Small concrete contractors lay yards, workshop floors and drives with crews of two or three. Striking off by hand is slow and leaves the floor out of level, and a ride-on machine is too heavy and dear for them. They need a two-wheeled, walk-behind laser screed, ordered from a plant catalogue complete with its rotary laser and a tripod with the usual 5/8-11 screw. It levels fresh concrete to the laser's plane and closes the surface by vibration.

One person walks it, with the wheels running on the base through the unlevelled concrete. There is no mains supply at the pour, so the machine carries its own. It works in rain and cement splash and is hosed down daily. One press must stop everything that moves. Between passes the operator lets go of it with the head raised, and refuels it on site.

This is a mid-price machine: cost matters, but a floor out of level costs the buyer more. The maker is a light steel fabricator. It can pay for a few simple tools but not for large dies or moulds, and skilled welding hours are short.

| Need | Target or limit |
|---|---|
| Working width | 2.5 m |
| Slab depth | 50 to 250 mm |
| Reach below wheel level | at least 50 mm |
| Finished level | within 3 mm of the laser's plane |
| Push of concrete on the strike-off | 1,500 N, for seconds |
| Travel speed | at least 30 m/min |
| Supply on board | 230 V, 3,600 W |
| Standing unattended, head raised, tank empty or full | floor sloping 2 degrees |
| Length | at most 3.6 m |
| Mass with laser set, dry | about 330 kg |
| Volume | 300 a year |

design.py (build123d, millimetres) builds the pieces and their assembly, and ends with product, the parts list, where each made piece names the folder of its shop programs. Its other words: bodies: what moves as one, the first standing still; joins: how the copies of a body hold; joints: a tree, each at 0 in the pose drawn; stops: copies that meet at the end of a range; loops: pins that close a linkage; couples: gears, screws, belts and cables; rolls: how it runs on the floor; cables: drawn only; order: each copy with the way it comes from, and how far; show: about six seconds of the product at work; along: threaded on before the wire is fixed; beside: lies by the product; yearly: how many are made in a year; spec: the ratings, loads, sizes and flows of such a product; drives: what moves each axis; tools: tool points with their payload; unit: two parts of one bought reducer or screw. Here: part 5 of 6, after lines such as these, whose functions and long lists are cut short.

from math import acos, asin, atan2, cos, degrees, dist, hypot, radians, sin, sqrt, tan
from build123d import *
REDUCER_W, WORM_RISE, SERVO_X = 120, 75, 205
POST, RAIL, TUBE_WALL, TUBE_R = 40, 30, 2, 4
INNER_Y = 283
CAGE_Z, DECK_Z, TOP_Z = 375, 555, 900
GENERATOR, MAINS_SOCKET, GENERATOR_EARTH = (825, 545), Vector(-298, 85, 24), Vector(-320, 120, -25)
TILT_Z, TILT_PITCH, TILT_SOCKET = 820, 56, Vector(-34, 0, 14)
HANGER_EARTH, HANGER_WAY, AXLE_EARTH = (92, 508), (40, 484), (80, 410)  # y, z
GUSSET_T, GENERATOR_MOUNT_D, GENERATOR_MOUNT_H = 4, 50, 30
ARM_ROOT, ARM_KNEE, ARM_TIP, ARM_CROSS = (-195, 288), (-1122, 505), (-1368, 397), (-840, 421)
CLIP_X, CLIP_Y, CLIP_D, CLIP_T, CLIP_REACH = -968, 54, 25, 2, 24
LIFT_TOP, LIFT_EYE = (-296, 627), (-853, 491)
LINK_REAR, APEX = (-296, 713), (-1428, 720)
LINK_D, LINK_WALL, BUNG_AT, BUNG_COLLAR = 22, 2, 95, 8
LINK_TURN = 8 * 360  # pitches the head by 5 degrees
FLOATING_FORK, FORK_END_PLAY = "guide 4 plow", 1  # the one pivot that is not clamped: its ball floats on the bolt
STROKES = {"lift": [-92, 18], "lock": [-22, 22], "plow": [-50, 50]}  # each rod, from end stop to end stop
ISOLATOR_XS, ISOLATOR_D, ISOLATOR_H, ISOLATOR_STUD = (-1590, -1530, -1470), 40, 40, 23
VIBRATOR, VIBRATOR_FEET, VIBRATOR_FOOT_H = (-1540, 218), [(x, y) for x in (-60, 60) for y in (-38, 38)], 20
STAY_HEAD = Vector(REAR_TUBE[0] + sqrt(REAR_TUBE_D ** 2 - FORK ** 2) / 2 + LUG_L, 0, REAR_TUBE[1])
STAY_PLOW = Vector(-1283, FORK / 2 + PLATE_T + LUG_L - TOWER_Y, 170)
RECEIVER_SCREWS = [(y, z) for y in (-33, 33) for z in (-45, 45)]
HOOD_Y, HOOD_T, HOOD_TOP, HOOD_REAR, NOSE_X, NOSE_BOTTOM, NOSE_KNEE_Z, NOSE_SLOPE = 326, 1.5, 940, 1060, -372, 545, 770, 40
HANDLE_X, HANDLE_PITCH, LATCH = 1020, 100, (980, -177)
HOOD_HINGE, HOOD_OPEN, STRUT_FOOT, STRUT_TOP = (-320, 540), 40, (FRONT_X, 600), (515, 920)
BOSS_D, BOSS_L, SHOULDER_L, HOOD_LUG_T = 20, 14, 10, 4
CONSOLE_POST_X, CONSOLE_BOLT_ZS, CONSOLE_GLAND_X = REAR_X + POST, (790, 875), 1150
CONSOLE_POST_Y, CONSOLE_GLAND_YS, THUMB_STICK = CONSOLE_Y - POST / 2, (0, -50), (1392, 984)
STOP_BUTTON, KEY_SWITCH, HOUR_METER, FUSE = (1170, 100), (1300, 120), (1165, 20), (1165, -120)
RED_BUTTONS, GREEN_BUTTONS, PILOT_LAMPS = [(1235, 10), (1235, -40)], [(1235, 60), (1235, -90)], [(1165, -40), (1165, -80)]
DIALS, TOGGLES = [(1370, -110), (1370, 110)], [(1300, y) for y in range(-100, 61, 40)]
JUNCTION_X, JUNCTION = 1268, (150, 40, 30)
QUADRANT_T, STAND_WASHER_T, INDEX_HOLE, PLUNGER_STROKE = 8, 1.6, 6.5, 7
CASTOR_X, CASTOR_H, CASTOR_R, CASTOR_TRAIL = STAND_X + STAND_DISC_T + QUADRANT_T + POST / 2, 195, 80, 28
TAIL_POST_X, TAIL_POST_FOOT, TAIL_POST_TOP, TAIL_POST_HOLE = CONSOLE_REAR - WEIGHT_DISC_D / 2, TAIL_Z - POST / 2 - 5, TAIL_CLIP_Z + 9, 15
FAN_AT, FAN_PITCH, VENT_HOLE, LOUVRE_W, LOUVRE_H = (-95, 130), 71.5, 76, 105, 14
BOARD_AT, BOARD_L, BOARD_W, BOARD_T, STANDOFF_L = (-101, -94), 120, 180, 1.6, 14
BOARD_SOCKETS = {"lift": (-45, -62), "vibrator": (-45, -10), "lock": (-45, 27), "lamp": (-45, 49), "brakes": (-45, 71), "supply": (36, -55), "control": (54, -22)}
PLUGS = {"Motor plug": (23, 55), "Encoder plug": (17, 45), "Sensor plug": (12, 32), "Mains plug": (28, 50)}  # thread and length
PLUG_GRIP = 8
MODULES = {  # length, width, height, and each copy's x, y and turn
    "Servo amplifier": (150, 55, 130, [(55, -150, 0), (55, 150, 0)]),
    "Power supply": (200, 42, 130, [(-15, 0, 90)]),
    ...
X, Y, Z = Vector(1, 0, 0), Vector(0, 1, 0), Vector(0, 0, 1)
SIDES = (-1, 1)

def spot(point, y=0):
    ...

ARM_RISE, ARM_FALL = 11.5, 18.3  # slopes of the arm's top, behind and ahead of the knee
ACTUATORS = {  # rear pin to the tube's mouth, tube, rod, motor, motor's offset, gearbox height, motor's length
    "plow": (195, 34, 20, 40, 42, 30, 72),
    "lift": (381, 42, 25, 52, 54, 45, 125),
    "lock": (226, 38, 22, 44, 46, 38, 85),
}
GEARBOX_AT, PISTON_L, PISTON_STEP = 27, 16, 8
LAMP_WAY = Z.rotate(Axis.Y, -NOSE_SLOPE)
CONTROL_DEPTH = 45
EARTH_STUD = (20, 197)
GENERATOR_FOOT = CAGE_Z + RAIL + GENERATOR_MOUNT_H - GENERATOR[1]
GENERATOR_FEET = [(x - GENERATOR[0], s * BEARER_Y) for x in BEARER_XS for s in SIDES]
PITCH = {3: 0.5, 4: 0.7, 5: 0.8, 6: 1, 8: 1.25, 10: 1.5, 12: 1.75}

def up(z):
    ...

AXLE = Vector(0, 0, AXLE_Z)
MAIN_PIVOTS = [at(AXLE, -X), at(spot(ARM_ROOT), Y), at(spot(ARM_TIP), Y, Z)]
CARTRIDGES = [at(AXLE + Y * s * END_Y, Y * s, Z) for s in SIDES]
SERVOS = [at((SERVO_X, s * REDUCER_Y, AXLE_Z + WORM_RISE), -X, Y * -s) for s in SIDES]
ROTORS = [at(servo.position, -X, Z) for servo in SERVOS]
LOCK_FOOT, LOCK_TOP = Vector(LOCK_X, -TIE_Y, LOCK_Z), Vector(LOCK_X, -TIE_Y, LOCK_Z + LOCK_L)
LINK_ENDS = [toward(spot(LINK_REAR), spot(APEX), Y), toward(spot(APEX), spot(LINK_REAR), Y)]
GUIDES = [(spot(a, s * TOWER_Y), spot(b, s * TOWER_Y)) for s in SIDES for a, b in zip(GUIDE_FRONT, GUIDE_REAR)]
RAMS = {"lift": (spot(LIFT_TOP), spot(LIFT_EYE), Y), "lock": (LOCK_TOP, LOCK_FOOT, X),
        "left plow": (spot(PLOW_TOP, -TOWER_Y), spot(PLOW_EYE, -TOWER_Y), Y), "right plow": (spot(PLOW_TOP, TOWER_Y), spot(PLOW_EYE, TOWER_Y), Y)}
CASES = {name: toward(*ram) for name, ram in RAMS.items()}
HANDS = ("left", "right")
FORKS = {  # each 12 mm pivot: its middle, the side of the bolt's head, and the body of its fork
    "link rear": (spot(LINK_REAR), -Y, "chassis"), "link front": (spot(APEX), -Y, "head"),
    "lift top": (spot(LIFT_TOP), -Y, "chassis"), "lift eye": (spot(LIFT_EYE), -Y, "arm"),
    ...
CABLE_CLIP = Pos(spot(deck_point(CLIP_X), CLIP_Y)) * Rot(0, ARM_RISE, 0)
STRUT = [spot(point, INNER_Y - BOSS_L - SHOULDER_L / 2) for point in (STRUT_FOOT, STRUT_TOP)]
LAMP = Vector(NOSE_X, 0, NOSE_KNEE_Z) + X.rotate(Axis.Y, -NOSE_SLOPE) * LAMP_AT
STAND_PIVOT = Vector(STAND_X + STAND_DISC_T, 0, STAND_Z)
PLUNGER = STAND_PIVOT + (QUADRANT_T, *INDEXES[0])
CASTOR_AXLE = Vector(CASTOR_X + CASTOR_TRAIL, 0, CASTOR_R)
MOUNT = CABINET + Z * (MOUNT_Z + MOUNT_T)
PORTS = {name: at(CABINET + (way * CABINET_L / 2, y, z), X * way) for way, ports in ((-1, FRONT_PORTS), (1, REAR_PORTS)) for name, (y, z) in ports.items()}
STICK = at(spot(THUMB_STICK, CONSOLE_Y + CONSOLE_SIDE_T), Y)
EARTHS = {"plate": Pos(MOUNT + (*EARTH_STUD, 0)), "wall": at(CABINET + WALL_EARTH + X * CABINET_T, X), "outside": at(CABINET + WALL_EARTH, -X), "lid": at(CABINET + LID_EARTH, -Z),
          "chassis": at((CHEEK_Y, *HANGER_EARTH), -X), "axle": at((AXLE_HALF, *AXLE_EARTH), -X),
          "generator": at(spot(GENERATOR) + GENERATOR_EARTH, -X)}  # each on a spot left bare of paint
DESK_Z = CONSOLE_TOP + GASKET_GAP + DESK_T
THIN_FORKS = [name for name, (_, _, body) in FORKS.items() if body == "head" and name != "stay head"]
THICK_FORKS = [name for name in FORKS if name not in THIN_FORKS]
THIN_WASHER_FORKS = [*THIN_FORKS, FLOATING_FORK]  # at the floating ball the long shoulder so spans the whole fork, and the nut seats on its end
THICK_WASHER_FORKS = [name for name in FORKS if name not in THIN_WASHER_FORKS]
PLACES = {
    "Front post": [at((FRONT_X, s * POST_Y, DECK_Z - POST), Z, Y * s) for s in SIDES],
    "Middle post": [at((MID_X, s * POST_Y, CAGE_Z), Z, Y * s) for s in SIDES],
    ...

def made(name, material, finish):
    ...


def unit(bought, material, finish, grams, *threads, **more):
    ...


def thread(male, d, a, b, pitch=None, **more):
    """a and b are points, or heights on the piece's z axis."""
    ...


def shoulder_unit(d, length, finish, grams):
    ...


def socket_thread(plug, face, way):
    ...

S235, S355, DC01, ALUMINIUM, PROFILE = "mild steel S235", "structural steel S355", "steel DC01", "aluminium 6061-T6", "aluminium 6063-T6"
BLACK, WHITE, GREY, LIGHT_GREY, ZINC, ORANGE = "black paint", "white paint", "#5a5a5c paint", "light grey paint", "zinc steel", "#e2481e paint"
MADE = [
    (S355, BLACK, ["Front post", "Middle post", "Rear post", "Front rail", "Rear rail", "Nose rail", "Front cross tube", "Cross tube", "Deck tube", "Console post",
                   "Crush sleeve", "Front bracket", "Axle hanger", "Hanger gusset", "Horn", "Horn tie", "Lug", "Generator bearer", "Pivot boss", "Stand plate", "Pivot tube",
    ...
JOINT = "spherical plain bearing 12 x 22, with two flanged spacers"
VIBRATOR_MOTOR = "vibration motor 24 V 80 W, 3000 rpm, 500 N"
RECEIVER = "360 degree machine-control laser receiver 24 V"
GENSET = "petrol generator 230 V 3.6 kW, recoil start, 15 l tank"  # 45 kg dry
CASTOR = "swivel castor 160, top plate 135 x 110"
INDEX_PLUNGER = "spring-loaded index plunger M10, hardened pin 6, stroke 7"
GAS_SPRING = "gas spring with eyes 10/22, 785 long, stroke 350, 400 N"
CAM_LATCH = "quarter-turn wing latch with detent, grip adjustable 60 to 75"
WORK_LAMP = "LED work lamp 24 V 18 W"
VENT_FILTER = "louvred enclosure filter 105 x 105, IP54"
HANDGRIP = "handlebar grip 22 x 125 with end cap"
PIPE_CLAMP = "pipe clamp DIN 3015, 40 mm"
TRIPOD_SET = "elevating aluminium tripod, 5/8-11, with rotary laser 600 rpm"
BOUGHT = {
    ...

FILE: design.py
    "Isolator": unit("rubber buffer mount 40 x 40 M8, stud 23 mm and tapped hole, 40 Shore A, 60 N/mm", "steel with bonded NR", "black rubber", 100,
                     thread(False, 8, 0, 12), thread(True, 8, ISOLATOR_H, ISOLATOR_H + ISOLATOR_STUD)),
    "Isolator bolt": {"bought": "ISO4762 M8x12"},
    "Generator mount": unit("rubber buffer mount 50 x 30 M10, stud 20 mm and tapped hole, 45 Shore A, 200 N/mm", "steel with bonded NR", "black rubber", 150,
                            thread(False, 10, 0, 14), thread(True, 10, GENERATOR_MOUNT_H, GENERATOR_MOUNT_H + 20)),
    "Generator bolt": {"bought": "ISO4017 M10x16"},
    "Flap bolt": {"bought": "ISO4017 M8x20"},
    "Flap nut": {"bought": "ISO7040 M8"},
    "Vibrator case": unit(VIBRATOR_MOTOR, "aluminium", ORANGE, 2400),
    "Vibrator cover": unit(VIBRATOR_MOTOR, "stainless steel", "stainless steel", 130),
    "Vibrator rotor": unit(VIBRATOR_MOTOR, "steel", "steel", 1000),
    "Eccentric stack": unit(VIBRATOR_MOTOR, "steel", "steel", 335),
    "Vibrator bolt": {"bought": "ISO4017 M8x35"},
    "Vibrator nut": {"bought": "ISO7040 M8"},
    "Wing bolt": {"bought": "ISO4017 M8x20"},
    "Wing nut": {"bought": "ISO7040 M8"},
    "Scraper bolt": {"bought": "ISO4017 M8x25"},
    "Scraper nut": {"bought": "ISO7040 M8"},
    "Joint ring": unit(JOINT, "bearing steel", "steel", 8),
    "Joint ball": unit(JOINT, "bearing steel", "chrome", 18),
    "Short joint ball": unit(JOINT, "bearing steel", "chrome", 16),  # the same bearing, ordered with spacers for a width of 25 in place of 26
    "Pipe clamp half": unit(PIPE_CLAMP, "PP", "#2f9a88 plastic", 25),
    "Pipe clamp cover": unit("cover plate DIN 3015, group 5", "steel", ZINC, 48),
    "Pipe clamp bolt": {"bought": "ISO4017 M6x75"},
    "Collar screw": {"bought": "ISO4762 M6x25"},
    "Clamp knob": unit("star knob 40, M8x60 stud, DIN 6336", "steel and PA6", "black plastic", 45, thread(True, 8, 0, -60)),
    "Receiver body": unit(RECEIVER, "aluminium", "black plastic", 1000, *[thread(False, 5, (0, y, z), (12, y, z)) for y, z in RECEIVER_SCREWS]),
    "Receiver window": unit(RECEIVER, "PC", "#b0183a plastic", 450),
    "Receiver plug": unit(RECEIVER, "aluminium", "dark grey paint", 50),
    "Receiver cap screw": unit(RECEIVER, "stainless steel", "stainless steel", 2),
    "Receiver screw": {"bought": "ISO4762 M5x16"},
    "Shoulder screw": shoulder_unit(10, SHOULDER_L, "blackened steel", 21),
    "Stand washer": unit("washer ISO 7092 10.5 x 18 x 1.6", "steel", ZINC, 2),
    "Hood trim": unit("EPDM edge trim, U 5 x 8, cut to length", "rubber", "black rubber", 28),
    "Strut tube": unit(GAS_SPRING, S235, BLACK, 400),
    "Strut rod": unit(GAS_SPRING, "steel", "chrome", 270),
    "Hood handle": unit("bridge handle 100, M6 inserts", "PA6", "black plastic", 55, *[thread(False, 6, (0, s * HANDLE_PITCH / 2, 0), (0, s * HANDLE_PITCH / 2, 14)) for s in SIDES]),
    "Handle screw": {"bought": "ISO7380 M6x12"},
    "Latch body": unit(CAM_LATCH, "zinc", "chrome", 45, thread(True, 22, 0, -18, 1)),
    "Latch spindle": unit(CAM_LATCH, "zinc", "chrome", 90),
    "Latch tongue": unit(CAM_LATCH, "steel", ZINC, 28),
    "Lamp body": unit(WORK_LAMP, "aluminium", BLACK, 280, thread(True, 10, 0, -18)),
    "Lamp lens": unit(WORK_LAMP, "PC", "white plastic", 20),
    "Lamp nut": {"bought": "ISO7040 M10"},
    "Edge trim": unit("EPDM edge trim, U 5 x 8, cut to length", "rubber", "black rubber", 70),
    "Rivet nut": unit("rivet nut M6, flat head", "steel", ZINC, 4, thread(False, 6, -3, -14)),
    "Panel screw": {"bought": "ISO7380 M6x16"},
    "Grip": unit(HANDGRIP, "rubber", "black rubber", 42),
    "Grip cap": unit(HANDGRIP, "PP", "#1f8fb5 plastic", 13),
    "Console bolt": {"bought": "ISO4017 M8x55"},
    "Console nut": {"bought": "ISO7040 M8"},
    "Clinch nut": {"bought": "CLINCH M5"},
    "Cover screw": {"bought": "ISO7380 M5x10"},
    "Stop button": unit("emergency stop button 22 mm, twist release, 2 NC and 1 NO", "PA6", "red plastic", 60, thread(True, 22, 0, -20, 1)),
    "Red button": unit("push button 22 mm, 1 NO, red", "PA6", "red plastic", 30, thread(True, 22, 0, -20, 1)),
    "Green button": unit("push button 22 mm, 1 NO, green", "PA6", "green plastic", 30, thread(True, 22, 0, -20, 1)),
    "Pilot lamp": unit("pilot lamp 22 mm, 24 V", "PA6", "red plastic", 20, thread(True, 22, 0, -20, 1)),
    "Dial": unit("panel potentiometer 22 mm, 10 k, with knob", "PA6", "black plastic", 35, thread(True, 22, 0, -20, 1)),
    "Key switch": unit("key switch 22 mm, 2 positions, closed when off", "PA6", "black plastic", 55, thread(True, 22, 0, -20, 1)),
    "Hour meter": unit("hour meter 24 V, 22 mm mount", "PA6", "black plastic", 40, thread(True, 22, 0, -20, 1)),
    "Fuse holder": unit("resettable fuse 24 V 1 A", "PA6", "black plastic", 15, thread(True, 12, 0, -20, 1)),
    "Thumb stick": unit("two-axis thumb joystick 22 mm, spring-centred, with off-centre switch, IP67", "PA6", "black plastic", 45, thread(True, 22, 0, -20, 1)),
    "Toggle switch": unit("toggle switch M12, on-off-on", "steel and PA6", "black plastic", 25, thread(True, 12, 0, 10, 1)),
    "Panel nut": unit("panel nut M22x1", "brass", ZINC, 9, thread(False, 22, 0, 5, 1)),
    "Small panel nut": unit("panel nut M12x1", "brass", ZINC, 2, thread(False, 12, 0, 3, 1)),
    "Junction block": unit("terminal block 24 V, 28 pairs of ways", "PC V0", "grey plastic", 130),
    "Junction screw": {"bought": "ISO4762 M4x10"},
    "Junction nut": {"bought": "ISO10511 M4"},
    "Plunger body": unit(INDEX_PLUNGER, "steel", ZINC, 16, thread(True, 10, 0, -QUADRANT_T)),
    "Plunger pin": unit(INDEX_PLUNGER, "alloy steel 42CrMo4", "blackened steel", 14),
    "Castor plate": unit(CASTOR, "steel", ZINC, 600),
    "Castor fork": unit(CASTOR, "steel", ZINC, 600),
    "Castor wheel": unit(CASTOR, "PA6", "light grey plastic", 480),
    "Castor bolt": {"bought": "ISO4017 M8x20"},
    "Castor nut": {"bought": "ISO7040 M8"},
    "Spacer": unit("spacer sleeve 6.4 x 12 x 6", "steel", ZINC, 4),
    "Cabinet bolt": {"bought": "ISO4762 M6x30"},
    "Servo amplifier": unit("servo amplifier 230 V 750 W", "PC V0", "dark grey plastic", 1000),
    "Power supply": unit("enclosed power supply 230 V to 24 V 1500 W, constant-current limit", "PC V0", "aluminium", 1900),
    "Control supply": unit("enclosed power supply 230 V to 24 V 75 W", "PC V0", "aluminium", 300),
    "Controller": unit("programmable controller 24 V, 24 inputs, 16 outputs, 4 analogue inputs", "PC V0", "light grey plastic", 450),
    "Laser controller": unit("two-channel laser grade controller 24 V with 8 A actuator drivers", "PC V0", "black plastic", 450),
    "Mains filter": unit("mains filter 230 V 16 A", "PC V0", "aluminium", 220),
    "Breaker": unit("leakage and circuit breaker 230 V 16 A 30 mA", "PC V0", "white plastic", 280),
    "Contactor": unit("contactor 4-pole 25 A, coil 24 V", "PC V0", "dark grey plastic", 350),
    "Terminal strip": unit("fused terminal strip 80 A, 2 rails, 7 ways", "PC V0", "grey plastic", 120),
    "Module screw": {"bought": "ISO4762 M4x8"},
    "Earth terminal": unit("ring terminal M4, 2.5 mm2", "copper", "tin", 1),
    "Earth bolt": {"bought": "ISO4762 M4x12"},
    "Earth nut": {"bought": "ISO10511 M4"},
    "Earth screw": {"bought": "ISO4762 M4x8"},
    "Window grommet": unit("EPDM grommet strip for 5 mm plate, cut to length", "rubber", "black rubber", 12),
    "Slot trim": unit("EPDM edge trim, U 5 x 8, 165 long", "rubber", "black rubber", 7),
    "Cable clip": unit("nylon P-clip 25 x 15", "PA6", "black plastic", 4),
    "Clip screw": {"bought": "ISO4017 M6x16"},
    "Clip nut": {"bought": "ISO7040 M6"},
    "Cable tie": unit("cable tie 4.8 x 200", "PA6", "black plastic", 1, flexible=True),
    "Standoff": {"bought": "STANDOFF M3x14"},
    "Board screw": {"bought": "ISO4762 M3x8"},
    "Fan": unit("fan 80 x 25, 24 V 2 W", "PBT", "black plastic", 80,
                *[thread(False, 4, (u * FAN_PITCH / 2, v * FAN_PITCH / 2, 0), (u * FAN_PITCH / 2, v * FAN_PITCH / 2, 25)) for u in SIDES for v in SIDES]),
    "Vent louvre": unit(VENT_FILTER, "ABS", "light grey plastic", 70),
    "Vent mat": unit(VENT_FILTER, "felt", "white plastic", 4),
    "Fan screw": {"bought": "ISO4762 M4x25"},
    "Vent nut": {"bought": "ISO10511 M4"},
    "Lid seal": unit("self-adhesive closed-cell EPDM foam tape 16 x 3, cut to length", "foam", "black rubber", 12),
    "Gland": {"bought": "GLAND M16"},
    "Gland nut": unit("gland lock nut M16x1.5", "brass", ZINC, 3.5, thread(False, 16, 0, 4, 1.5)),
    "Tilt sensor": unit("two-axis tilt sensor 24 V", "aluminium", BLACK, 120, socket_thread("Sensor plug", TILT_SOCKET, -X)),
    "Sensor screw": {"bought": "ISO4762 M4x8"},

    **{name: unit(bought, "brass", "chrome", grams, thread(False, PLUGS[name][0], 0, -PLUG_GRIP, 1)) for name, bought, grams in (
        ("Motor plug", "keyed round connector M23, 6 poles, 20 A", 90), ("Encoder plug", "keyed round connector M17, 9 poles", 45),
        ("Sensor plug", "keyed round connector M12, 5 poles", 15), ("Mains plug", "keyed mains plug with screw ring, 230 V 16 A, 2 poles and earth, IP67", 110))},
    "Generator cradle": unit(GENSET, "steel", BLACK, 6000, *[thread(False, 10, (x, y, GENERATOR_FOOT), (x, y, GENERATOR_FOOT + 12)) for x, y in GENERATOR_FEET]),
    "Generator engine": unit(GENSET, "aluminium", "dark grey paint", 16000),
    "Generator alternator": unit(GENSET, "steel and copper", "dark grey paint", 18000, socket_thread("Mains plug", MAINS_SOCKET, Z),
                                 thread(False, 4, GENERATOR_EARTH, GENERATOR_EARTH + X * 10)),
    "Generator starter": unit(GENSET, "steel", "#b02830 paint", 600),
    "Generator tank": unit(GENSET, "steel", "#b02830 paint", 4400),
    "Tripod head": unit(TRIPOD_SET, "aluminium", ORANGE, 700),
    "Tripod knob": unit(TRIPOD_SET, "PA6", "black plastic", 14),
    "Tripod strap": unit(TRIPOD_SET, "PA6", "black plastic", 10),
    "Column cap": unit(TRIPOD_SET, "PA6", "black plastic", 12),
    "Tripod leg": unit(TRIPOD_SET, "aluminium", "aluminium", 750),
    "Tripod hinge": unit(TRIPOD_SET, "aluminium", ORANGE, 120),
    "Tripod clamp": unit(TRIPOD_SET, "aluminium", ORANGE, 110),
    "Tripod shoe": unit(TRIPOD_SET, "aluminium", ORANGE, 200),
    "Tripod column": unit(TRIPOD_SET, "aluminium", "aluminium", 850),
    "Tripod platform": unit(TRIPOD_SET, "aluminium", ORANGE, 400),
    "Laser body": unit(TRIPOD_SET, "ABS", "#d9b44a plastic", 1900),
    "Laser guard": unit(TRIPOD_SET, "ABS", "dark grey plastic", 400),
}


def of(name, *numbers):
    """Copies of a piece by their numbers, or all of them."""
    return [f"{name}-{k}" for k in numbers or range(1, len(PLACES[name]) + 1)]


def every(*names):
    return [copy for name in names for copy in of(name)]


def side(k, *names):
    """The left (0) or right (1) half of the copies of these pieces."""
    return [copy for name in names for i, copy in enumerate(of(name)) if 2 * i // len(PLACES[name]) == k]


def joined(how, these, those):
    """Shares the longer list of copies out evenly over the shorter."""
    these, those = [of(c) if isinstance(c, str) else c for c in (these, those)]
    count = max(len(these), len(those))
    return [[these[i * len(these) // count], those[i * len(those) // count], how] for i in range(count)]


CLAMPED_FORKS = [name for name in FORKS if name != FLOATING_FORK]
BALLS = dict(zip([*CLAMPED_FORKS, FLOATING_FORK],
                 every("Rear rod end ball", "Front rod end ball", "Lift eye ball", "Lock eye ball", "Plow eye ball", "Joint ball", "Short joint ball")))
FLOATING_BALL = BALLS[FLOATING_FORK]


def fork_set(name):
    """The washer, the bolt and the nut of a pivot."""
    washer, washer_kin = ("Thin fork washer", THIN_WASHER_FORKS) if name in THIN_WASHER_FORKS else ("Fork washer", THICK_WASHER_FORKS)
    bolt, kin = ("Short fork bolt", THIN_FORKS) if name in THIN_FORKS else ("Fork bolt", THICK_FORKS)
    return of(washer, washer_kin.index(name) + 1) + of(bolt, kin.index(name) + 1) + of("Fork nut", list(FORKS).index(name) + 1)


def forks_of(body):
    return [copy for name, fork in FORKS.items() if fork[2] == body for copy in (BALLS[name], *fork_set(name)) if copy != FLOATING_BALL]


TRIPOD_PARTS = every("Tripod head", "Tripod leg", "Tripod hinge", "Tripod clamp", "Tripod shoe", "Tripod column", "Tripod platform", "Laser body", "Laser guard",
                     "Tripod knob", "Tripod strap", "Column cap")
BODIES = {
    "axle": every("Axle front plate", "Axle rear plate", "Axle end plate", "Lock tie", "Axle tie", "Bearing housing", "Bearing outer", "Outer spacer", "Housing circlip", "Shaft seal",
                  "Reducer case", "Reducer screw", "Servo stator", "Servo brake", "Servo encoder", "Servo screw", "Motor plug", "Encoder plug")
    + of("Earth terminal", 6) + of("Earth screw", 2) + of("Pivot tube", 1) + of("Pivot bush", 1, 2) + of("Lug", 3, 4) + forks_of("axle"),
    **{f"{hand} wheel": side(k, "Wheel disc", "Rim", "Rim bead", "Wheel hub", "Hub cap", "Hub bush", "Hub screw", "Drive pin", "Cotter ring", "Tyre", "Wheel shaft",
                             "Shaft key", "Bearing inner", "Bearing spacer", "Shaft circlip", "Worm wheel") for k, hand in enumerate(HANDS)},
    **{f"{hand} worm": side(k, "Worm") for k, hand in enumerate(HANDS)},
    **{f"{hand} rotor": side(k, "Servo rotor", "Sun gear") for k, hand in enumerate(HANDS)},
    "lock case": of("Lock actuator"), "lock rod": of("Lock rod"), "lift case": of("Lift actuator"), "lift rod": of("Lift rod"),
    "arm": every("Arm side", "Arm front deck", "Arm rear deck", "Arm belly", "Arm cross tube", "Arm lug", "Weight post", "Weight collar", "Cable clip", "Clip screw", "Clip nut")
    + of("Pivot tube", 2, 3) + of("Pivot bush", 3, 4, 5, 6) + forks_of("arm"),
    "link rear end": of("Rear rod end"), "link front end": of("Front rod end"),
    "link tube": every("Link tube", "Rear bung", "Front bung"), "rear jam nut": of("Rear jam nut"), "front jam nut": of("Front jam nut"),
    "head": every("Tower plate", "Tower strap", "Tower foot", "Front tube", "Rear tube", "Front tube plug", "Rear tube plug", "Left A side", "Right A side", "A web", "Head yoke",
                  "Yoke rib", "Yoke dowel", "Yoke bolt", "Yoke nut", "Vibrating plate", "Plate end cap", "Tower saddle", "Vibrator saddle", "Saddle bolt", "Saddle nut",
                  "Flap", "Flap strip", "Flap bolt", "Flap nut", "Vibrator case", "Vibrator cover", "Vibrator bolt", "Vibrator nut", "Isolator", "Isolator nut", "Isolator bolt")
    + of("Pivot pin", 3) + of("Pin keeper", 3) + of("Keeper screw", 5, 6) + of("Lug", 5, 6) + forks_of("head"),
    "eccentric": every("Vibrator rotor", "Eccentric stack"),
    "plow": every("Plow blade", "Plow beam", "Plow wing", "Wing tab", "Wing bolt", "Wing nut", "Scraper", "Scraper strip", "Scraper bolt", "Scraper nut", "Plow hanger",
                  "Mast gusset", "Lower shelf", "Upper shelf", "Mast post", "Clamp plate", "Pipe clamp half", "Pipe clamp cover", "Pipe clamp bolt", "Lower mast",
                  "Upper mast", "Mast plug", "Mast collar", "Collar screw", "Receiver clamp", "Clamp knob", "Receiver body", "Receiver window", "Receiver plug", "Receiver screw")
    + every("Receiver cap screw", "Mast web", "Stay lug") + forks_of("plow"),
    **{f"guide {k}": of("Guide link", k) + of("Joint ring", 2 * k - 1, 2 * k) for k in range(1, 5)},
    "guide 4 ball": [FLOATING_BALL], "stay": of("Cross stay") + of("Joint ring", 9, 10),
    **{f"{hand} plow {part}": side(k, name) for k, hand in enumerate(HANDS) for part, name in (("case", "Plow actuator"), ("rod", "Plow rod"))},
    "hood": every("Hood", "Brow corner", "Chin corner", "Hinge lug", "Strut lug", "Hood handle", "Handle screw", "Latch body", "Lamp body", "Lamp lens", "Lamp nut", "Slot trim")
    + every("Tank cover", "Hood trim") + of("Pivot boss", 4) + of("Shoulder screw", 4) + of("Panel nut")[-1:],
    "latch": every("Latch spindle", "Latch tongue"), "strut tube": of("Strut tube"), "strut rod": of("Strut rod"),
    "stand": every("Stand quadrant", "Stand leg", "Stand foot", "Castor plate", "Castor bolt", "Castor nut", "Plunger body"),
    "plunger": of("Plunger pin"), "castor fork": of("Castor fork"), "castor wheel": of("Castor wheel"),
}
BODIES["chassis"] = [copy for copy in every(*PLACES) if not any(copy in body for body in (*BODIES.values(), TRIPOD_PARTS))]

# MIG fillets, on the aluminium plow with 5356 wire and its blade in stitches; hood corners, console ledges and the plate's end caps are TIG welded and dressed.
WELDS = [
    ("Front rail", "Front post"), ("Front rail", "Middle post"), ("Rear rail", "Middle post"), ("Rear rail", "Rear post"), ("Nose rail", "Front post"),
    *[pair for k in (1, 2) for pair in (("Front cross tube", of("Front post", k)), (of("Cross tube", 1), of("Middle post", k)), (of("Cross tube", 2, 3), of("Rear post", k)),
                                        ("Deck tube", of("Front rail", 2 * k - 1)), ("Generator bearer", of("Rear rail", 2 * k - 1)),
                                        (of("Cross tube", 2, 3), of("Console post", k)))],
    ("Front bracket", "Front cross tube"), ("Axle hanger", of("Deck tube", 1)), (of("Horn") + of("Lug", 1, 2), "Front bracket"), ("Stand plate", "Console post"),
    (every("Horn", "Front bracket"), "Horn tie"), (of("Crush sleeve", 1, 2, 3, 4), "Console post"), (every("Axle hanger", "Deck tube"), "Hanger gusset"),
    ("Tail cross tube", "Console post"), (every("Tail cross tube", "Tail post") + of("Crush sleeve", 5, 6), "Tail tube"),
    ("Pivot boss", of("Nose rail") + of("Front post", 2) + of("Strut lug")),
    *[(every("Axle end plate", "Lock tie", "Axle tie") + of("Pivot tube", 1), plate) for plate in ("Axle front plate", "Axle rear plate")], (of("Lug", 3, 4), "Lock tie"),
    ("Wheel disc", "Wheel hub"), ("Wheel disc", "Rim"), ("Rim bead", "Rim"),
    *[(every("Arm front deck", "Arm rear deck", "Arm belly", "Arm cross tube") + of("Pivot tube", 2, 3), [plate]) for plate in of("Arm side")],
    (every("Arm rear deck", "Arm belly"), "Arm front deck"),
    ("Arm lug", "Arm cross tube"), ("Weight post", every("Arm front deck", "Weight collar")), (every("Rear bung", "Front bung"), "Link tube"),
    *[(every("Tower plate", "Left A side", "Right A side"), tube) for tube in ("Front tube", "Rear tube")],
    ("Tower plate", "Tower strap"), ("Tower plate", "Tower foot"), (every("Left A side", "Right A side"), "A web"), (of("Lug", 5, 6), "Rear tube"),
    ("Yoke rib", "Head yoke"), ("Plate end cap", "Vibrating plate"),
    (every("Plow blade", "Plow hanger", "Mast gusset"), "Plow beam"), ("Stay lug", of("Plow hanger", 2)), ("Wing tab", "Plow wing"),
    *[(shelf, upright) for shelf in ("Lower shelf", "Upper shelf", "Mast web") for upright in ("Mast gusset", "Mast post")], ("Clamp plate", "Mast post"),
    (every("Tank cover", "Brow corner", "Chin corner", "Hinge lug", "Strut lug"), "Hood"), ("Panel tab", "Side panel"),
    *[(every("Console side", "Right console side"), other) for other in ("Console tray", "Handlebar", "Console ledge")], ("Console ledge", "Console tray"),
    (every("Stand quadrant", "Stand foot"), "Stand leg"), ("Cabinet end", "Cabinet"),
]
# Screws and studs in tapped holes get medium thread locker, except the earth screws and those that are set by hand.
JOINS = [
    *[join for these, those in WELDS for join in joined("weld", these, those)],
    *joined("press", "Pivot bush", "Pivot tube"), *joined("press", "Hub bush", "Wheel hub"),
    *joined("glue", "Tyre", "Rim"),  # stretched over the bead and bonded; drawn as it sits
    *joined("press", "Bearing inner", "Wheel shaft"), *joined("press", "Shaft seal", "Bearing housing"),
    *joined("press", "Joint ring", every("Guide link", "Cross stay")),  # a light press, with retaining compound
    *joined("press", "Front tube plug", "Front tube"), *joined("press", "Rear tube plug", "Rear tube"), *joined("press", "Mast plug", "Upper mast"),
    *joined("press", "Grip", "Handlebar"), *joined("press", "Standoff", "Mounting plate"),
    *joined("press", of("Clinch nut")[:4], "Console tray"), *joined("press", of("Clinch nut")[4:], "Cabinet"),
    *joined("press", "Saddle nut", "Vibrating plate"), *joined("press", "Isolator nut", "Tower saddle"), *joined("press", "Yoke dowel", "A web"),
    *joined("crimp", "Rivet nut", [f"{post} post-{k}" for k in (1, 2) for post in ("Front", "Middle", "Rear")] + of("Deck tube", 1, 1, 2, 2) + of("Middle post")),
    *joined("glue", "Edge trim", "Side panel"), *joined("glue", "Slot trim", "Hood"), *joined("glue", "Window grommet", "Front bracket"),
    *joined("glue", "Hood trim", "Hood"), *joined("glue", "Lid seal", "Cabinet lid"),
    *joined("snap", "Shaft circlip", "Wheel shaft"), *joined("tie", "Cable tie", of("Rear rail", 4)),
    *joined("rests", "Weight disc", of("Trim weight")[-1:] + of("Weight disc")[:-1]), *joined("clamp", "Tail clip", "Tail post"),
    *joined("clamp", "Pipe clamp half", "Lower mast"), *joined("clamp", "Mast collar", "Lower mast"), *joined("clamp", "Mast collar", "Upper mast"),
]


def joint(name, kind, on, moves, point, axis, span=None, **more):
    return {"name": name, "type": kind, "on": on, "moves": moves, "at": list(point), "axis": list(axis.normalized()), **({"range": span} if span else {}), **more}


def loop(a, b, point, axis, **more):
    return {"between": [a, b], "at": list(point), "axis": list(axis), **more}


def stroke(name, **more):
    top, eye, _ = RAMS[name]
    return joint(name, "slide", f"{name} case", f"{name} rod", eye, eye - top, STROKES[name.split()[-1]], **more)


LINK_WAY = spot(APEX) - spot(LINK_REAR)
REAR_THREAD, FRONT_THREAD = [(end * up(BUNG_AT)).position for end in LINK_ENDS]
JOINTS = [
    joint("axle roll", "hinge", "axle", "chassis", AXLE, X),
    joint("lock swing", "hinge", "chassis", "lock case", LOCK_TOP, X),
    stroke("lock", holds_by=["Lock actuator-1", "Lock rod-1"]),  # free while the plate floats, so that the axle rocks under it; shut to carry the head, and without power
    *[j for hand, wheel, rotor in zip(HANDS, CARTRIDGES, ROTORS) for j in (
        joint(f"{hand} wheel", "hinge", "axle", f"{hand} wheel", wheel.position, Y),
        joint(f"{hand} worm", "hinge", "axle", f"{hand} worm", rotor.position - X * SERVO_X, X),
        joint(f"{hand} rotor", "hinge", "axle", f"{hand} rotor", rotor.position, X))],
    joint("arm", "hinge", "chassis", "arm", spot(ARM_ROOT), Y),
    joint("lift swing", "hinge", "chassis", "lift case", spot(LIFT_TOP), Y),
    stroke("lift"),  # sole 293 up to 57 down; every 50 up pitches the head 0.8 degrees, which the turnbuckle takes out
    joint("head pitch", "hinge", "arm", "head", spot(ARM_TIP), Y),
    joint("link swing", "hinge", "chassis", "link rear end", spot(LINK_REAR), Y),
    joint("turnbuckle", "screw", "link rear end", "link tube", REAR_THREAD, LINK_WAY, [-LINK_TURN, LINK_TURN], pitch=PITCH[12],
          after={"lift": -20, "rear jam nut": -LINK_TURN, "front jam nut": -LINK_TURN}),
    joint("turnbuckle front", "screw", "link tube", "link front end", FRONT_THREAD, LINK_WAY, pitch=-PITCH[12]),
    joint("rear jam nut", "screw", "link rear end", "rear jam nut", REAR_THREAD, LINK_WAY, [-LINK_TURN, 0], pitch=PITCH[12]),
    joint("front jam nut", "screw", "link front end", "front jam nut", FRONT_THREAD, LINK_WAY, [-LINK_TURN, 0], pitch=-PITCH[12]),
    joint("vibrator", "hinge", "head", "eccentric", spot(VIBRATOR), Y),
    *[joint(f"guide {k}", "ball", "head", f"guide {k}", front, Y) for k, (front, _) in enumerate(GUIDES, 1)],
    joint("plow hang", "ball", "guide 1", "plow", GUIDES[0][1], Y),
    # Three links fix the plow's path. The fourth is up to 0.03 off it, which the play in its two bearings takes up: here a slide of one ball
    joint("guide play", "slide", "plow", "guide 4 ball", GUIDES[3][1], GUIDES[3][1] - GUIDES[3][0]),
    joint("stay", "ball", "head", "stay", STAY_HEAD, Z),
    *[j for hand in HANDS for j in (joint(f"{hand} plow swing", "ball", "head", f"{hand} plow case", RAMS[f"{hand} plow"][0], Y), stroke(f"{hand} plow"))],
    joint("hood", "hinge", "chassis", "hood", spot(HOOD_HINGE), -Y, [0, HOOD_OPEN], after={"latch": 90}, holds_by=["Strut tube-1", "Strut rod-1"]),
    joint("latch", "hinge", "hood", "latch", Vector(*LATCH, HOOD_TOP), Z, holds_by=["Latch body-1", "Latch spindle-1"]),
    joint("strut swing", "hinge", "chassis", "strut tube", STRUT[0], Y),
    joint("strut", "slide", "strut tube", "strut rod", STRUT[1], STRUT[1] - STRUT[0]),
    joint("stand", "hinge", "chassis", "stand", STAND_PIVOT, X, [0, 90], after={"plunger": PLUNGER_STROKE}, holds_by=["Plunger pin-1", "Stand plate-1"]),
    joint("plunger", "slide", "stand", "plunger", PLUNGER, X, [0, PLUNGER_STROKE], holds_by=["Plunger body-1", "Plunger pin-1"]),
    joint("castor swivel", "hinge", "stand", "castor fork", Vector(CASTOR_X, 0, CASTOR_H), Z),
    joint("castor wheel", "hinge", "castor fork", "castor wheel", CASTOR_AXLE, Y),
]
LOOPS = [
    loop("lock rod", "axle", LOCK_FOOT, X), loop("lift rod", "arm", spot(LIFT_EYE), Y), loop("link front end", "head", spot(APEX), Y),
    *[loop(f"guide {k}", "plow", GUIDES[k - 1][1], Y, type="ball") for k in (2, 3)], loop("guide 4", "guide 4 ball", GUIDES[3][1], Y, type="ball"),
    loop("stay", "plow", STAY_PLOW, Z, type="ball"),
    *[loop(f"{hand} plow rod", "plow", RAMS[f"{hand} plow"][1], Y, type="ball") for hand in HANDS],
    loop("strut rod", "hood", STRUT[1], Y),
]


# ---------------------------------------------------------------- Order of assembly
def put(copies, way=Z, travel=300, **more):
    return [{"put": of(copies) if isinstance(copies, str) else copies, "from": [round(c, 4) for c in way], "travel": travel, **more}]


def put_along(copies, *moves):
    return [{"put": copies, "path": [list(move) for move in moves]}]


def axis_of(copy):
    name, number = copy.rsplit("-", 1)
    return PLACES[name][int(number) - 1].z_axis.direction


def fit(*lots, travel=40, then=()):
    """Screws, nuts and bushes go in along their own axes, lot after lot; then: the further moves of their way out."""
    steps = []
    for lot in lots:
        ways = {}
        for copy in of(lot) if isinstance(lot, str) else lot:
            ways.setdefault(tuple(round(c, 4) + 0 for c in axis_of(copy)), []).append(copy)
        steps += [step for way, copies in ways.items() for step in (put_along(copies, Vector(way) * travel, *then) if then else put(copies, way, travel))]
    return steps


def group(name, *steps):
    return [{"group": name, "steps": [step for some in steps for step in some]}]


def pinned(*forks, bolts=(), nuts=()):
    washers, screws, lock_nuts = zip(*map(fork_set, forks))
    return fit(washers, screws, travel=58, then=bolts) + fit(lock_nuts, travel=20, then=nuts)


def pivot_pinned(k):
    pin = MAIN_PIVOTS[k - 1]
    return fit(of("Pivot pin", k), travel=240) + put_along(of("Pin keeper", k), pin.x_axis.direction * 5, pin.z_axis.direction * 30) + fit(of("Keeper screw", 2 * k - 1, 2 * k), travel=20)


def wheel_drive(k):
    hand, out = HANDS[k], Y * SIDES[k]
    inboard, outboard = [of("Bearing inner", n) + of("Bearing outer", n) for n in (2 * k + 1, 2 * k + 2)]
    return (put(side(k, "Reducer case", "Worm wheel", "Worm", "Sun gear"))
            + group(f"{hand} cartridge", put(side(k, "Bearing housing")), put(side(k, "Shaft seal"), out, 20), put(side(k, "Wheel shaft"), out, 230),
                    # Each bearing is pressed on by its inner ring
                    *[put(copies, -out, 210) for copies in (outboard, side(k, "Bearing spacer"), side(k, "Outer spacer"), inboard,
                                                            side(k, "Shaft circlip"), side(k, "Housing circlip"))],
                    put(side(k, "Shaft key"), Z, 30))
            + put([f"@{hand} cartridge"], out, 170) + fit(side(k, "Reducer screw"))
            + put(side(k, "Servo stator", "Servo brake", "Servo encoder", "Servo rotor"), X, 60) + fit(side(k, "Servo screw"), side(k, "Motor plug", "Encoder plug")))


def wheel(k):
    hand, out = HANDS[k], Y * SIDES[k]
    both = [step for name in ("Rim bead", "Hub bush") for copy, s in zip(side(k, name), SIDES) for step in put([copy], out * s, 80)]
    return (group(f"{hand} wheel", put(side(k, "Wheel hub")), put(side(k, "Wheel disc"), -out, 100), put(side(k, "Rim"), out, 100), both, put(side(k, "Tyre"), out, 120))
            + put([f"@{hand} wheel"], out, 150) + fit(side(k, "Hub cap"), side(k, "Hub screw")) + fit(side(k, "Drive pin"), travel=75, then=[out * -30, (200, 0, 0), (0, 0, -600)])
            + [{"put": side(k, "Cotter ring"), "in_place": "opened"}])


def mast_foot(k):
    out = Y * SIDES[k]
    ways = {"Mast gusset": -X, "Lower shelf": -X, "Upper shelf": -X, "Mast post": out, "Mast web": out, "Clamp plate": out}
    return [step for name, way in ways.items() for step in put(side(k, name), way, 100)]


def wing(k):
    out = Y * SIDES[k]
    inward = -axis_of(side(k, "Scraper")[0])
    return (group(f"{HANDS[k]} wing", put(side(k, "Plow wing")), put(side(k, "Wing tab"), -out, 30), put(side(k, "Scraper"), inward, 20),
                  put(side(k, "Scraper strip"), inward, 20), fit(side(k, "Scraper bolt"), side(k, "Scraper nut"), travel=26))
            + put([f"@{HANDS[k]} wing"], out, 130))


def guide(k):
    name, balls_in = f"guide {k}", [BALLS[f"guide {k} {end}"] for end in ("head", "plow")]
    return (group(name, put(of("Guide link", k)), put(of("Joint ring", 2 * k - 1, 2 * k) + balls_in, Y, 30))
            + put([f"@{name}"], X, 60) + pinned(f"{name} head"))


DESK_CONTROLS = every("Stop button", "Red button", "Green button", "Pilot lamp", "Dial", "Key switch", "Hour meter", "Fuse holder")
ORDER = [step for steps in (
    # The chassis is welded, coated and fitted with its rivet nuts
    put("Front post"), put("Front cross tube", -X, 60), put("Front rail", X, 60), put("Middle post", X, 60), put(of("Cross tube", 1), -Z, 60), put("Rear rail", X, 60),
    put("Rear post", X, 60), put(of("Cross tube", 2, 3), X, 60), put("Console post", X, 60), put("Stand plate", X, 60), put("Deck tube", -Z, 60),
    put("Tail cross tube", X, 60), put("Tail tube", X, 60), put("Tail post", Z, 60),
    put("Generator bearer", -Z, 60), put("Nose rail", -X, 60), put("Front bracket", -X, 60), put("Axle hanger", -Z, 60), put("Hanger gusset", -Z, 220),
    group("horns", put("Horn tie"), *[put(side(k, "Horn"), Y * s, 110) for k, s in enumerate(SIDES)]), put(["@horns"], -X, 100),
    put(of("Lug", 1, 2), -Y, 60), fit(of("Pivot boss", 1, 2, 3), "Crush sleeve", "Rivet nut", travel=50), put("Window grommet", X, 15),
    fit(of("Earth terminal", 5), of("Earth screw", 1), then=[(0, 0, -300)]),
    # Axle with both drives
    group("axle", put("Axle front plate"), put(of("Pivot tube", 1) + every("Lock tie", "Axle tie"), X, 100), put("Axle end plate", X, 60), put("Axle rear plate", X, 60),
          put(of("Lug", 3, 4), Z, 60), fit(of("Pivot bush", 1, 2)), fit(of("Earth terminal", 6), of("Earth screw", 2), then=[(0, 0, 100)]), wheel_drive(0), wheel_drive(1)),
    put(["@axle"], -Z, 260), pivot_pinned(1),
    put(every("Lock actuator", "Lock rod", "Lock eye ball"), -Y, 35), pinned("lock top", "lock eye", nuts=[(0, -100, 0), (-500, 0, 0)]),
    # Stand
    group("stand", put("Stand leg"), put("Stand quadrant", -X, 30), put("Stand foot", -Z, 30), put(every("Castor plate", "Castor fork", "Castor wheel"), -Z, 30),
          fit("Castor bolt", travel=25), fit("Castor nut", travel=14)),
    put(["@stand"], X, 100), fit("Stand washer", of("Shoulder screw", 5, 6)), put(every("Plunger body", "Plunger pin"), X, 30),
    *[put([weight], Z, 220) for weight in of("Trim weight")], fit("Weight bolt", travel=125), fit("Weight nut"),
    # Generator
    group("generator", put(every("Generator cradle", "Generator engine", "Generator alternator", "Generator starter", "Generator tank")), put("Generator mount", -Z, 30),
          fit(of("Earth terminal", 7), of("Earth screw", 3))),
    put(["@generator"], Z, 520), fit("Generator bolt"), fit("Mains plug", travel=15, then=[(-70, 0, 0), (0, 0, 400)]),
    # Cabinet
    group("cabinet", put("Cabinet"), *[put(side(k, "Cabinet end"), Y * s, 30) for k, s in enumerate(SIDES)], fit(of("Clinch nut")[4:], travel=10),
          fit(of("Earth terminal", 3), of("Earth bolt", 1), of("Earth terminal", 2), of("Earth nut", 1), travel=15)),
    put(["@cabinet"], Z, 360), put("Spacer"),
    group("switchgear", put("Mounting plate"), put("Standoff", -Z, 20), put(every(*MODULES, "Relay board") + of("Earth terminal", 1), Z, 140), fit("Module screw", "Board screw")),
    put(["@switchgear"], Z, 360), fit("Cabinet bolt"), put("Fan", Z, 150), fit("Vent mat", "Vent louvre", "Fan screw", travel=28), fit("Vent nut", travel=12),
    fit(of("Gland")[:-2], travel=36, then=[(0, 0, 300)]), fit(of("Gland nut")[:-2], travel=12),
    group("lid", put("Cabinet lid"), put("Lid seal", -Z, 20), fit(of("Earth bolt", 2), of("Earth terminal", 4), of("Earth nut", 2))),
    put(["@lid"], Z, 150), fit(of("Cover screw")[4:]), fit("Tilt sensor", "Sensor screw", travel=50, then=[(0, 0, 200)]),
    fit("Sensor plug", travel=15, then=[(60, 0, 0), (0, 0, 300)]),
    # Console
    group("console", put("Console tray"), fit(of("Clinch nut")[:4], travel=12, then=[(0, 400, 0)]), put("Console side", -Y, 30), put("Right console side", Y, 30),
          put("Console ledge", Z, 30), put("Handlebar", Y, 500),
          fit("Thumb stick", of("Panel nut")[-2:-1], travel=50),
          fit(of("Gland")[-2:], of("Gland nut")[-2:], "Grip", "Grip cap", "Junction block", "Junction screw", "Junction nut", travel=130),
          group("desk", put("Console desk"), put("Desk gasket", -Z, 20), put(DESK_CONTROLS, Z, 50), put("Toggle switch", -Z, 30),
                fit(of("Panel nut")[:-2], "Small panel nut", travel=50)),
          put(["@desk"], Z, 130), fit(of("Cover screw")[:4])),
    put(["@console"], X, 100), fit("Console bolt", travel=60), fit("Console nut"),
    *[put_along([weight], (0, 0, TAIL_POST_TOP + 5 - place.position.Z), (200, 0, 0)) for weight, place in zip(of("Weight disc"), PLACES["Weight disc"])],
    put("Tail clip", -Y, 200),
    [{"put": of("Cable tie"), "in_place": "tied"}],
    # Lift arm
    group("arm", put("Arm cross tube"), *[put(side(k, "Arm lug"), Y * s, 100) for k, s in enumerate(SIDES)], put(of("Arm side", 1), -Y, 30), put(of("Pivot tube", 2, 3), Y, 30),
          put("Arm front deck", Y, 200), put("Arm rear deck", Z.rotate(Axis.Y, ARM_RISE), 100), put("Arm belly", -Z, 40), put(of("Arm side", 2), Y, 30), put("Weight post", Z, 30),
          put("Weight collar", Z, 130), fit(of("Pivot bush", 3, 4, 5, 6), "Cable clip", "Clip screw", "Clip nut", travel=60)),
    put(["@arm"], -X, 100), pivot_pinned(2),
    put_along(every("Lift actuator", "Lift rod", "Lift eye ball"), (-60, 0, 0), (0, 0, 200)), pinned("lift top", "lift eye"),
    # Head frame, vibrating plate and upper link
    group("head", put(every("Front tube", "Rear tube")), put("Left A side", -Y, 700), put("A web", Y, 30), put("Right A side", Y, 700),
          *[put(of("Tower plate", inner), Y * s, 80) + put(side(k, "Tower strap"), Y * s, 40) + put(of("Tower plate", outer), Y * s, 80)
            for k, (s, inner, outer) in enumerate(((-1, 2, 1), (1, 3, 4)))],
          put("Tower foot", -Z, 30), put(of("Lug", 5, 6), X, 30), fit("Front tube plug", "Rear tube plug"),
          fit("Yoke dowel"), group("yoke", put("Head yoke"), put("Yoke rib", X, 130)), put(["@yoke"], X, 100), fit("Yoke bolt", "Yoke nut"),
          group("plate", put("Vibrating plate"), *[put(side(k, "Plate end cap"), Y * s, 30) for k, s in enumerate(SIDES)], fit("Saddle nut", travel=14),
                group("vibrator", put("Vibrator saddle"), put(every("Vibrator case", "Vibrator cover", "Vibrator rotor", "Eccentric stack"), Z, 30),
                      fit("Vibrator bolt", "Vibrator nut")),
                put(["@vibrator"], Z, 50),
                *[group(f"{hand} saddle", put(side(k, "Tower saddle")), fit(side(k, "Isolator nut")), put(side(k, "Isolator"), Z, 30)) + put([f"@{hand} saddle"], Z, 50)
                  for k, hand in enumerate(HANDS)],
                fit("Saddle bolt", travel=22), put("Flap", -X, 40), put("Flap strip", -X, 30), fit("Flap bolt", "Flap nut")),
          put(["@plate"], -Z, 200), fit("Isolator bolt", travel=80, then=[(-300, 0, 0)])),  # the rear ones with a ball-end driver, 7 degrees past the strap
    put(["@head"], -X, 200), pivot_pinned(3),
    group("link", put("Link tube"), *[put(every(*names), -axis_of(f"{end} bung-1"), 60) for end in ("Rear", "Front")
                                      for names in ([f"{end} bung"], [f"{end} jam nut"], [f"{end} rod end", f"{end} rod end ball"])]),
    put(["@link"], Z, 80), pinned("link rear", "link front"),
    # Plow, its guides and its actuators
    *[guide(k) for k in range(1, 5)],
    group("stay", put("Cross stay"), put(of("Joint ring", 9, 10) + [BALLS["stay head"], BALLS["stay plow"]], Z, 30)), put(["@stay"], X, 150),
    pinned("stay head", bolts=[(150, 0, 0), (0, 0, -400)]),
    group("plow", put("Plow beam"), put("Plow blade", X, 30), put("Plow hanger", -X, 30), put("Stay lug", Y, 30), mast_foot(0), mast_foot(1), wing(0), wing(1),
          fit("Wing bolt", travel=21), fit("Wing nut", travel=16)),
    put(["@plow"], X, 80), *[pinned(f"guide {k} plow", nuts=[(0, SIDES[k < 3] * 120, 0), (0, 0, 500)]) for k in range(1, 5)],
    pinned("stay plow", bolts=[(0, 0, 500)]),
    *[put(side(k, "Plow actuator", "Plow rod", "Plow eye ball"), X, 100) + pinned(f"{hand} plow top", f"{hand} plow eye") for k, hand in enumerate(HANDS)],
    # Masts and receivers
    *[put(side(k, "Pipe clamp half")[::2], Y * s, 40) for k, s in enumerate(SIDES)], put("Lower mast", Z, 350),
    fit(of("Pipe clamp half")[1::2], "Pipe clamp cover", "Pipe clamp bolt", travel=75), put("Mast collar", Z, 40), put("Upper mast", Z, 260), fit("Collar screw", "Mast plug"),
    put("Receiver clamp"), fit("Clamp knob"), *[put(side(k, "Receiver body", "Receiver window", "Receiver plug", "Receiver cap screw"), X, 30) for k in (0, 1)], fit("Receiver screw"),
    group("hood", put("Hood"), fit("Brow corner", "Chin corner"), put("Hinge lug", X, 30), put("Strut lug", -Z, 40), put("Tank cover", Z, 30),
          fit(of("Pivot boss", 4), "Hood handle", "Handle screw"), put("Hood trim", X, 20),
          put(every("Latch body", "Latch spindle"), Z, 90), fit(of("Panel nut")[-1:], travel=80), put("Latch tongue", -Z, 15),
          *[put(side(k, "Slot trim"), Y * -s, 12) for k, s in enumerate(SIDES)],
          put(every("Lamp body", "Lamp lens"), LAMP_WAY, 30), fit("Lamp nut"), put(every("Strut tube", "Strut rod"), -Y, 30), fit(of("Shoulder screw", 4))),
    put_along(["@hood"], (-20, 0, 0), (-5, 0, 5), (0, 0, 145), (45, 0, 0), (0, 0, 70), (30, 0, 0), (0, 0, 300)),
    fit(of("Shoulder screw", 1, 2)), fit(of("Shoulder screw", 3), travel=24, then=[(-100, 0, 0), (0, 0, -500)]),
    *[group(f"{hand} panel", put(side(k, "Side panel")), put(side(k, "Panel tab"), Y * -SIDES[k], 30), put(side(k, "Edge trim"), (Z - X).normalized(), 30))
      + put([f"@{hand} panel"], Y * SIDES[k], 50) for k, hand in enumerate(HANDS)],
    fit(of("Panel screw")[:6]), fit(of("Panel screw", 7), travel=25, then=[(0, 55, 0), (0, 0, -600)]),
    fit(of("Panel screw", 8), travel=25, then=[(0, 0, -35), (0, -55, 0), (85, 0, 0), (0, 0, -600)]), wheel(0), wheel(1),
    put(TRIPOD_PARTS),
) for step in steps]


# ---------------------------------------------------------------- Cables
def station(body, point, way):
    return [body, [round(c, 2) for c in point], [round(c, 3) for c in way.normalized()]]


def laid(r, *way):
    """Stations along a way of corners, each rounded to radius r or as far as there is room; a body's name stands before the corners that it carries."""
    bodies, points, body = [], [], "chassis"
    for item in way:
        if isinstance(item, str):
            body = item
        else:
            bodies.append(body)
            points.append(Vector(item))
    legs = [b - a for a, b in zip(points, points[1:])]
    turns = [0, *[tan(radians(u.get_angle(v) / 2)) for u, v in zip(legs, legs[1:])], 0]
    room = [leg.length / max(a + b, 1e-6) for leg, a, b in zip(legs, turns, turns[1:])]
    stations = [(bodies[0], points[0], legs[0])]
    for k in range(1, len(legs)):
        reach = turns[k] * min(r, room[k - 1], room[k])
        stations += [(bodies[k], points[k] + leg.normalized() * s * reach, leg) for leg, s in zip(legs[k - 1:], SIDES)]
    stations.append((bodies[-1], points[-1], legs[-1]))
    return [station(*a) for a, b in zip(stations, stations[1:] + [None]) if not b or (a[1] - b[1]).length > 1]


def coiled(body, spine, r, turns):
    """Stations of a coil round a hanging curve, from half a turn after its start to half a turn before its end."""
    stations, count = [], 4 * turns

    def on_coil(k):
        along = spine % (k / count)
        return spine @ (k / count) + along.cross(X - Z).normalized().rotate(Axis((0, 0, 0), along), 90 * k) * r

    for k in range(2, count - 1):
        stations.append(station(body(k / count), on_coil(k), on_coil(k + 0.1) - on_coil(k - 0.1)))
    return stations


def cable(d, stations, finish="black rubber"):
    return {"d": d, "finish": finish, "through": stations}


def terminal(name, row, k, copy=1):
    """The floor of a module's k-th terminal; row is -1 or 1."""
    length, width, height, *_ = MODULES.get(name, JUNCTION)
    return (PLACES[name][copy - 1] * Pos(10 * k - 5 * int(length / 10), row * (width - 9) / 2, height - 16)).position


def board_socket(name):
    return (PLACES["Relay board"][0] * Pos(*BOARD_SOCKETS[name], BOARD_T)).position


def jumper(d, a, b, z, finish):
    return cable(d, laid(5 * d, a, (a.X, a.Y, z), (b.X, b.Y, z), b), finish)


def out_by(port, start):
    """Corners from a terminal in the cabinet to the outside of its gland."""
    gland = PORTS[port]
    above = Vector(start.X, start.Y, gland.position.Z)
    inside, *through = [(gland * up(z)).position for z in (-44, -9, 25, 58)]
    return [start, above if (above - inside).length > 55 and abs(start.X - inside.X) > 10 else start + Z * 30, inside, *through]


def into_plug(name, stand_off, copy=1):
    return [(PLACES[name][copy - 1] * up(PLUGS[name][1] + d)).position for d in (stand_off, 0)]


def ram_socket(name, *stand_offs):
    """Points on the axis of an actuator's socket, the last on its face."""
    _, _, _, motor, offset, gear, _ = ACTUATORS[name.split()[-1]]
    return [f"{name} case", *[(CASES[name] * Pos(-offset - motor / 2 - 8 - d, 0, GEARBOX_AT + gear / 2)).position for d in (*stand_offs, 0)]]


def over_arm(k):
    """The k-th of three cables that run side by side through the nose, along the arm, round the weight discs' room and over the A-frame."""
    y = 8 * k
    return [(-85, 38 + y, 741), (-120, 38 + y, 741), (-260, 26 + y, 672), (-420, 26 + y, 672), "lift case", (-600, 36 + y, 570),
            "arm", *[(CABLE_CLIP * Pos(x, y - 8, CLIP_D / 2 + CLIP_T)).position for x in (180, -125)],
            "head", (-1165, 60 + y, 578), (-1335, 26 + y, 746), (-1450, 26 + y, 746), (-1560, 40 + y, 585)]


def to_tower(k):
    s = SIDES[k]
    return [(-1440, s * 400, 240), (-1385, s * 590, 235), (-1205, s * 605, 400), *ram_socket(f"{HANDS[k]} plow", 27)]


def receiver_lead(k):
    s, plug = SIDES[k], (PLACES["Receiver plug"][k] * up(-68)).position
    top, nose = plug - Z * 50, Vector(NOSE_X - 40, s * 62, 650)
    spine = Edge.make_bezier(nose, *[Vector((top + (nose - top) * share).X, (top + (nose - top) * share).Y, z) for share, z in ((0.56, 605), (0.25, 1160))], top)
    indoors = laid(30, *out_by(f"{HANDS[k]} receiver", terminal("Laser controller", s, 1)), (-195, s * 56, 701), (-270, s * 49, 655), (NOSE_X - 5, s * 47, 652))
    return cable(4.5, indoors + coiled(lambda share: "chassis" if share < 0.1 else "link tube" if share < 0.45 else "plow", spine, 12, 62)
                 + [station("plow", plug - Z * 20, Z), station("plow", plug, Z)])


def at_earth(name, way):
    """Two points that lead to the rim of a ring terminal, from that side."""
    middle = (EARTHS[name] * up(2)).position
    return [middle + way * 30, middle + way * 5.5]


def bond(a, a_way, corners, b, b_way):
    return cable(3.5, laid(15, *at_earth(a, a_way)[::-1], *corners, *at_earth(b, b_way)), "green plastic")


def desk_wires(row, *kinds):
    """A wire from the junction block to each lug; kinds are pairs of a number of lugs and the controls that have so many."""
    lugs = sorted([Vector(x, y + 2.2 * (k - (count - 1) / 2), DESK_Z - CONTROL_DEPTH) for count, controls in kinds for x, y in controls for k in range(count)],
                  key=lambda lug: lug.Y)
    return [jumper(2, terminal("Junction block", row, 2 + k // 2) + Y * SIDES[k % 2] * 1.5, lug, lug.Z - 14 + SIDES[k % 2] * 1.5, (LOW_VOLT, "blue plastic")[k % 2])
            for k, lug in enumerate(lugs)]


def into_console(y):
    """Corners from behind the generator, through a gland, to the junction block."""
    return [(975, y, 820), *[(CONSOLE_GLAND_X, y, z) for z in (820, 959, 985)], (1188, y, 985), (1222, y, 965), (JUNCTION_X - JUNCTION[1] / 2, y, 965)]


MAINS, LOW_VOLT, SIGNAL = "brown plastic", "red plastic", "grey plastic"
CABLES = [
    cable(10, laid(40, *out_by("supply", terminal("Breaker", -1, 4))[:-1], (470, 85, 741), *into_plug("Mains plug", 60))),

    cable(10, laid(40, *out_by("console", terminal("Controller", 1, 9))[:-1], (480, 40, 741), *[(x, INNER_Y - 5, TOP_Z - RAIL / 2) for x in (480, 975)],
                   *into_console(CONSOLE_GLAND_YS[0]))),
    *[lead for k, (hand, s, servo) in enumerate(zip(HANDS, SIDES, SERVOS), 1) for lead in (
        cable(8, laid(35, *out_by(f"{hand} motor", terminal("Servo amplifier", s, 10, k))[:-1], (450, s * 165, 741), (450, s * 165, 470),
                      "axle", (310, s * 80, 490), *into_plug("Motor plug", 55, k)), "orange rubber"),
        cable(6, laid(30, *out_by(f"{hand} encoder", terminal("Servo amplifier", -s, 10, k))[:-1], (430, s * 130, 741), (430, s * 130, 480), (420, s * 70, 430),
                      "axle", *into_plug("Encoder plug", 65, k)), "green rubber"))],
    cable(5, laid(40, *[(x, CONSOLE_GLAND_YS[1], GENERATOR[1]) for x in (GENERATOR[0] + 90, 975)], *into_console(CONSOLE_GLAND_YS[1]))),  # to the ignition
    cable(6, laid(40, *out_by("lock", board_socket("lock")), (-150, -275, 730), *ram_socket("lock", 45))),
    cable(7, laid(40, *out_by("lift", board_socket("lift")), (-105, -52, 741), (-170, -40, 741), (-215, -40, 490), *ram_socket("lift", 55))),
    cable(5, laid(30, *out_by("tilt", terminal("Laser controller", -1, 3)), *into_plug("Sensor plug", 53))),
    cable(5, laid(40, *out_by("lamp", board_socket("lamp")), (-120, 200, 741), (-230, 240, 560), (-320, 220, 540), "hood", (-350, 150, 600), (-350, 150, 750),
                  (-230, 110, 850), LAMP - LAMP_WAY * 55, LAMP - LAMP_WAY * 18)),
    cable(7, laid(150, *out_by("left plow", terminal("Laser controller", -1, 6)), *over_arm(0), (-1630, 90, 400), (-1615, 20, 280), (-1595, -190, 235), *to_tower(0))),
    cable(7, laid(150, *out_by("vibrator", board_socket("vibrator")), *over_arm(1), (-1655, 135, 350), (-1595, 125, 165), (VIBRATOR[0] - 49, 17, 165))),
    cable(7, laid(150, *out_by("right plow", terminal("Laser controller", 1, 6)), *over_arm(2), (-1620, 420, 240), (-1540, 200, 205), *to_tower(1))),
    receiver_lead(0), receiver_lead(1),
    *[jumper(d, terminal(*a), terminal(*b), z, finish) for d, a, b, z, finish in (
        (6, ("Breaker", 1, 1), ("Mains filter", 1, 7), 680, MAINS), (6, ("Mains filter", 1, 1), ("Contactor", -1, 2), 690, MAINS),
        (5, ("Mains filter", -1, 1), ("Control supply", 1, 7), 738, MAINS), (5, ("Contactor", 1, 5), ("Power supply", -1, 9), 720, MAINS),
        (5, ("Contactor", 1, 1), ("Servo amplifier", 1, 5, 1), 724, MAINS), (5, ("Contactor", 1, 3), ("Servo amplifier", -1, 5, 2), 718, MAINS),
        (9, ("Power supply", 1, 14), ("Terminal strip", -1, 7), 722, LOW_VOLT), (4, ("Control supply", -1, 1), ("Terminal strip", -1, 1), 690, LOW_VOLT),
        (6, ("Terminal strip", 1, 6), ("Laser controller", 1, 5), 650, LOW_VOLT), (3, ("Terminal strip", 1, 2), ("Laser controller", 1, 3), 640, LOW_VOLT),
        (4, ("Terminal strip", 1, 4), ("Controller", 1, 1), 756, LOW_VOLT),
        (3, ("Controller", 1, 3), ("Contactor", -1, 5), 700, LOW_VOLT), (4, ("Controller", -1, 9), ("Servo amplifier", 1, 8, 1), 714, SIGNAL),
        (4, ("Controller", 1, 5), ("Servo amplifier", -1, 8, 2), 728, SIGNAL), (4, ("Controller", 1, 2), ("Laser controller", -1, 7), 720, SIGNAL))],
    jumper(7, terminal("Terminal strip", 1, 7), board_socket("supply"), 665, LOW_VOLT),
    jumper(5, terminal("Controller", -1, 1), board_socket("control"), 732, SIGNAL),
    *[jumper(3, board_socket("brakes"), terminal("Servo amplifier", -s, 1, k), 762, LOW_VOLT) for k, s in enumerate(SIDES, 1)],
    jumper(3, terminal("Terminal strip", 1, 3), (PLACES["Fan"][0] * Pos(0, -40, 12)).position, 752, LOW_VOLT),
    jumper(3.5, terminal("Mains filter", -1, 4), MOUNT + (EARTH_STUD[0] + 5.5, EARTH_STUD[1], 2), 748, "green plastic"),
    bond("plate", -X, [(150, 200, 605), (45, 205, 636)], "wall", Y), bond("wall", Z, [(50, 200, 690), (140, 205, 700)], "lid", X),
    bond("outside", -Z, [(18, 150, 508), (70, 160, 508)], "chassis", Y), bond("chassis", -Z, [(50, 125, 480), "axle", (45, 75, 455)], "axle", Z),
    bond("chassis", -Y, [(85, *HANGER_WAY), (145, *HANGER_WAY), (200, 40, 512), (470, 50, 512)], "generator", -Y),
    *desk_wires(1, (6, [STOP_BUTTON]), (2, [HOUR_METER, FUSE, *PILOT_LAMPS, *RED_BUTTONS, *GREEN_BUTTONS])), *desk_wires(-1, (2, [KEY_SWITCH]), (3, DIALS + TOGGLES)),
    cable(5, laid(25, *[(STICK * up(-CONTROL_DEPTH - d)).position for d in (0, 60)], (1330, 65, 965), (JUNCTION_X + JUNCTION[1] / 2, 65, 965)), SIGNAL),
]

product = {
    "name": "Two-wheel laser concrete screed",
    "yearly": 300,
    "pieces": {**{name: made(name, material, finish) for material, finish, names in MADE for name in names}, **BOUGHT},
    "bodies": BODIES,
    "joins": JOINS,
    "joints": JOINTS,
    "loops": LOOPS,
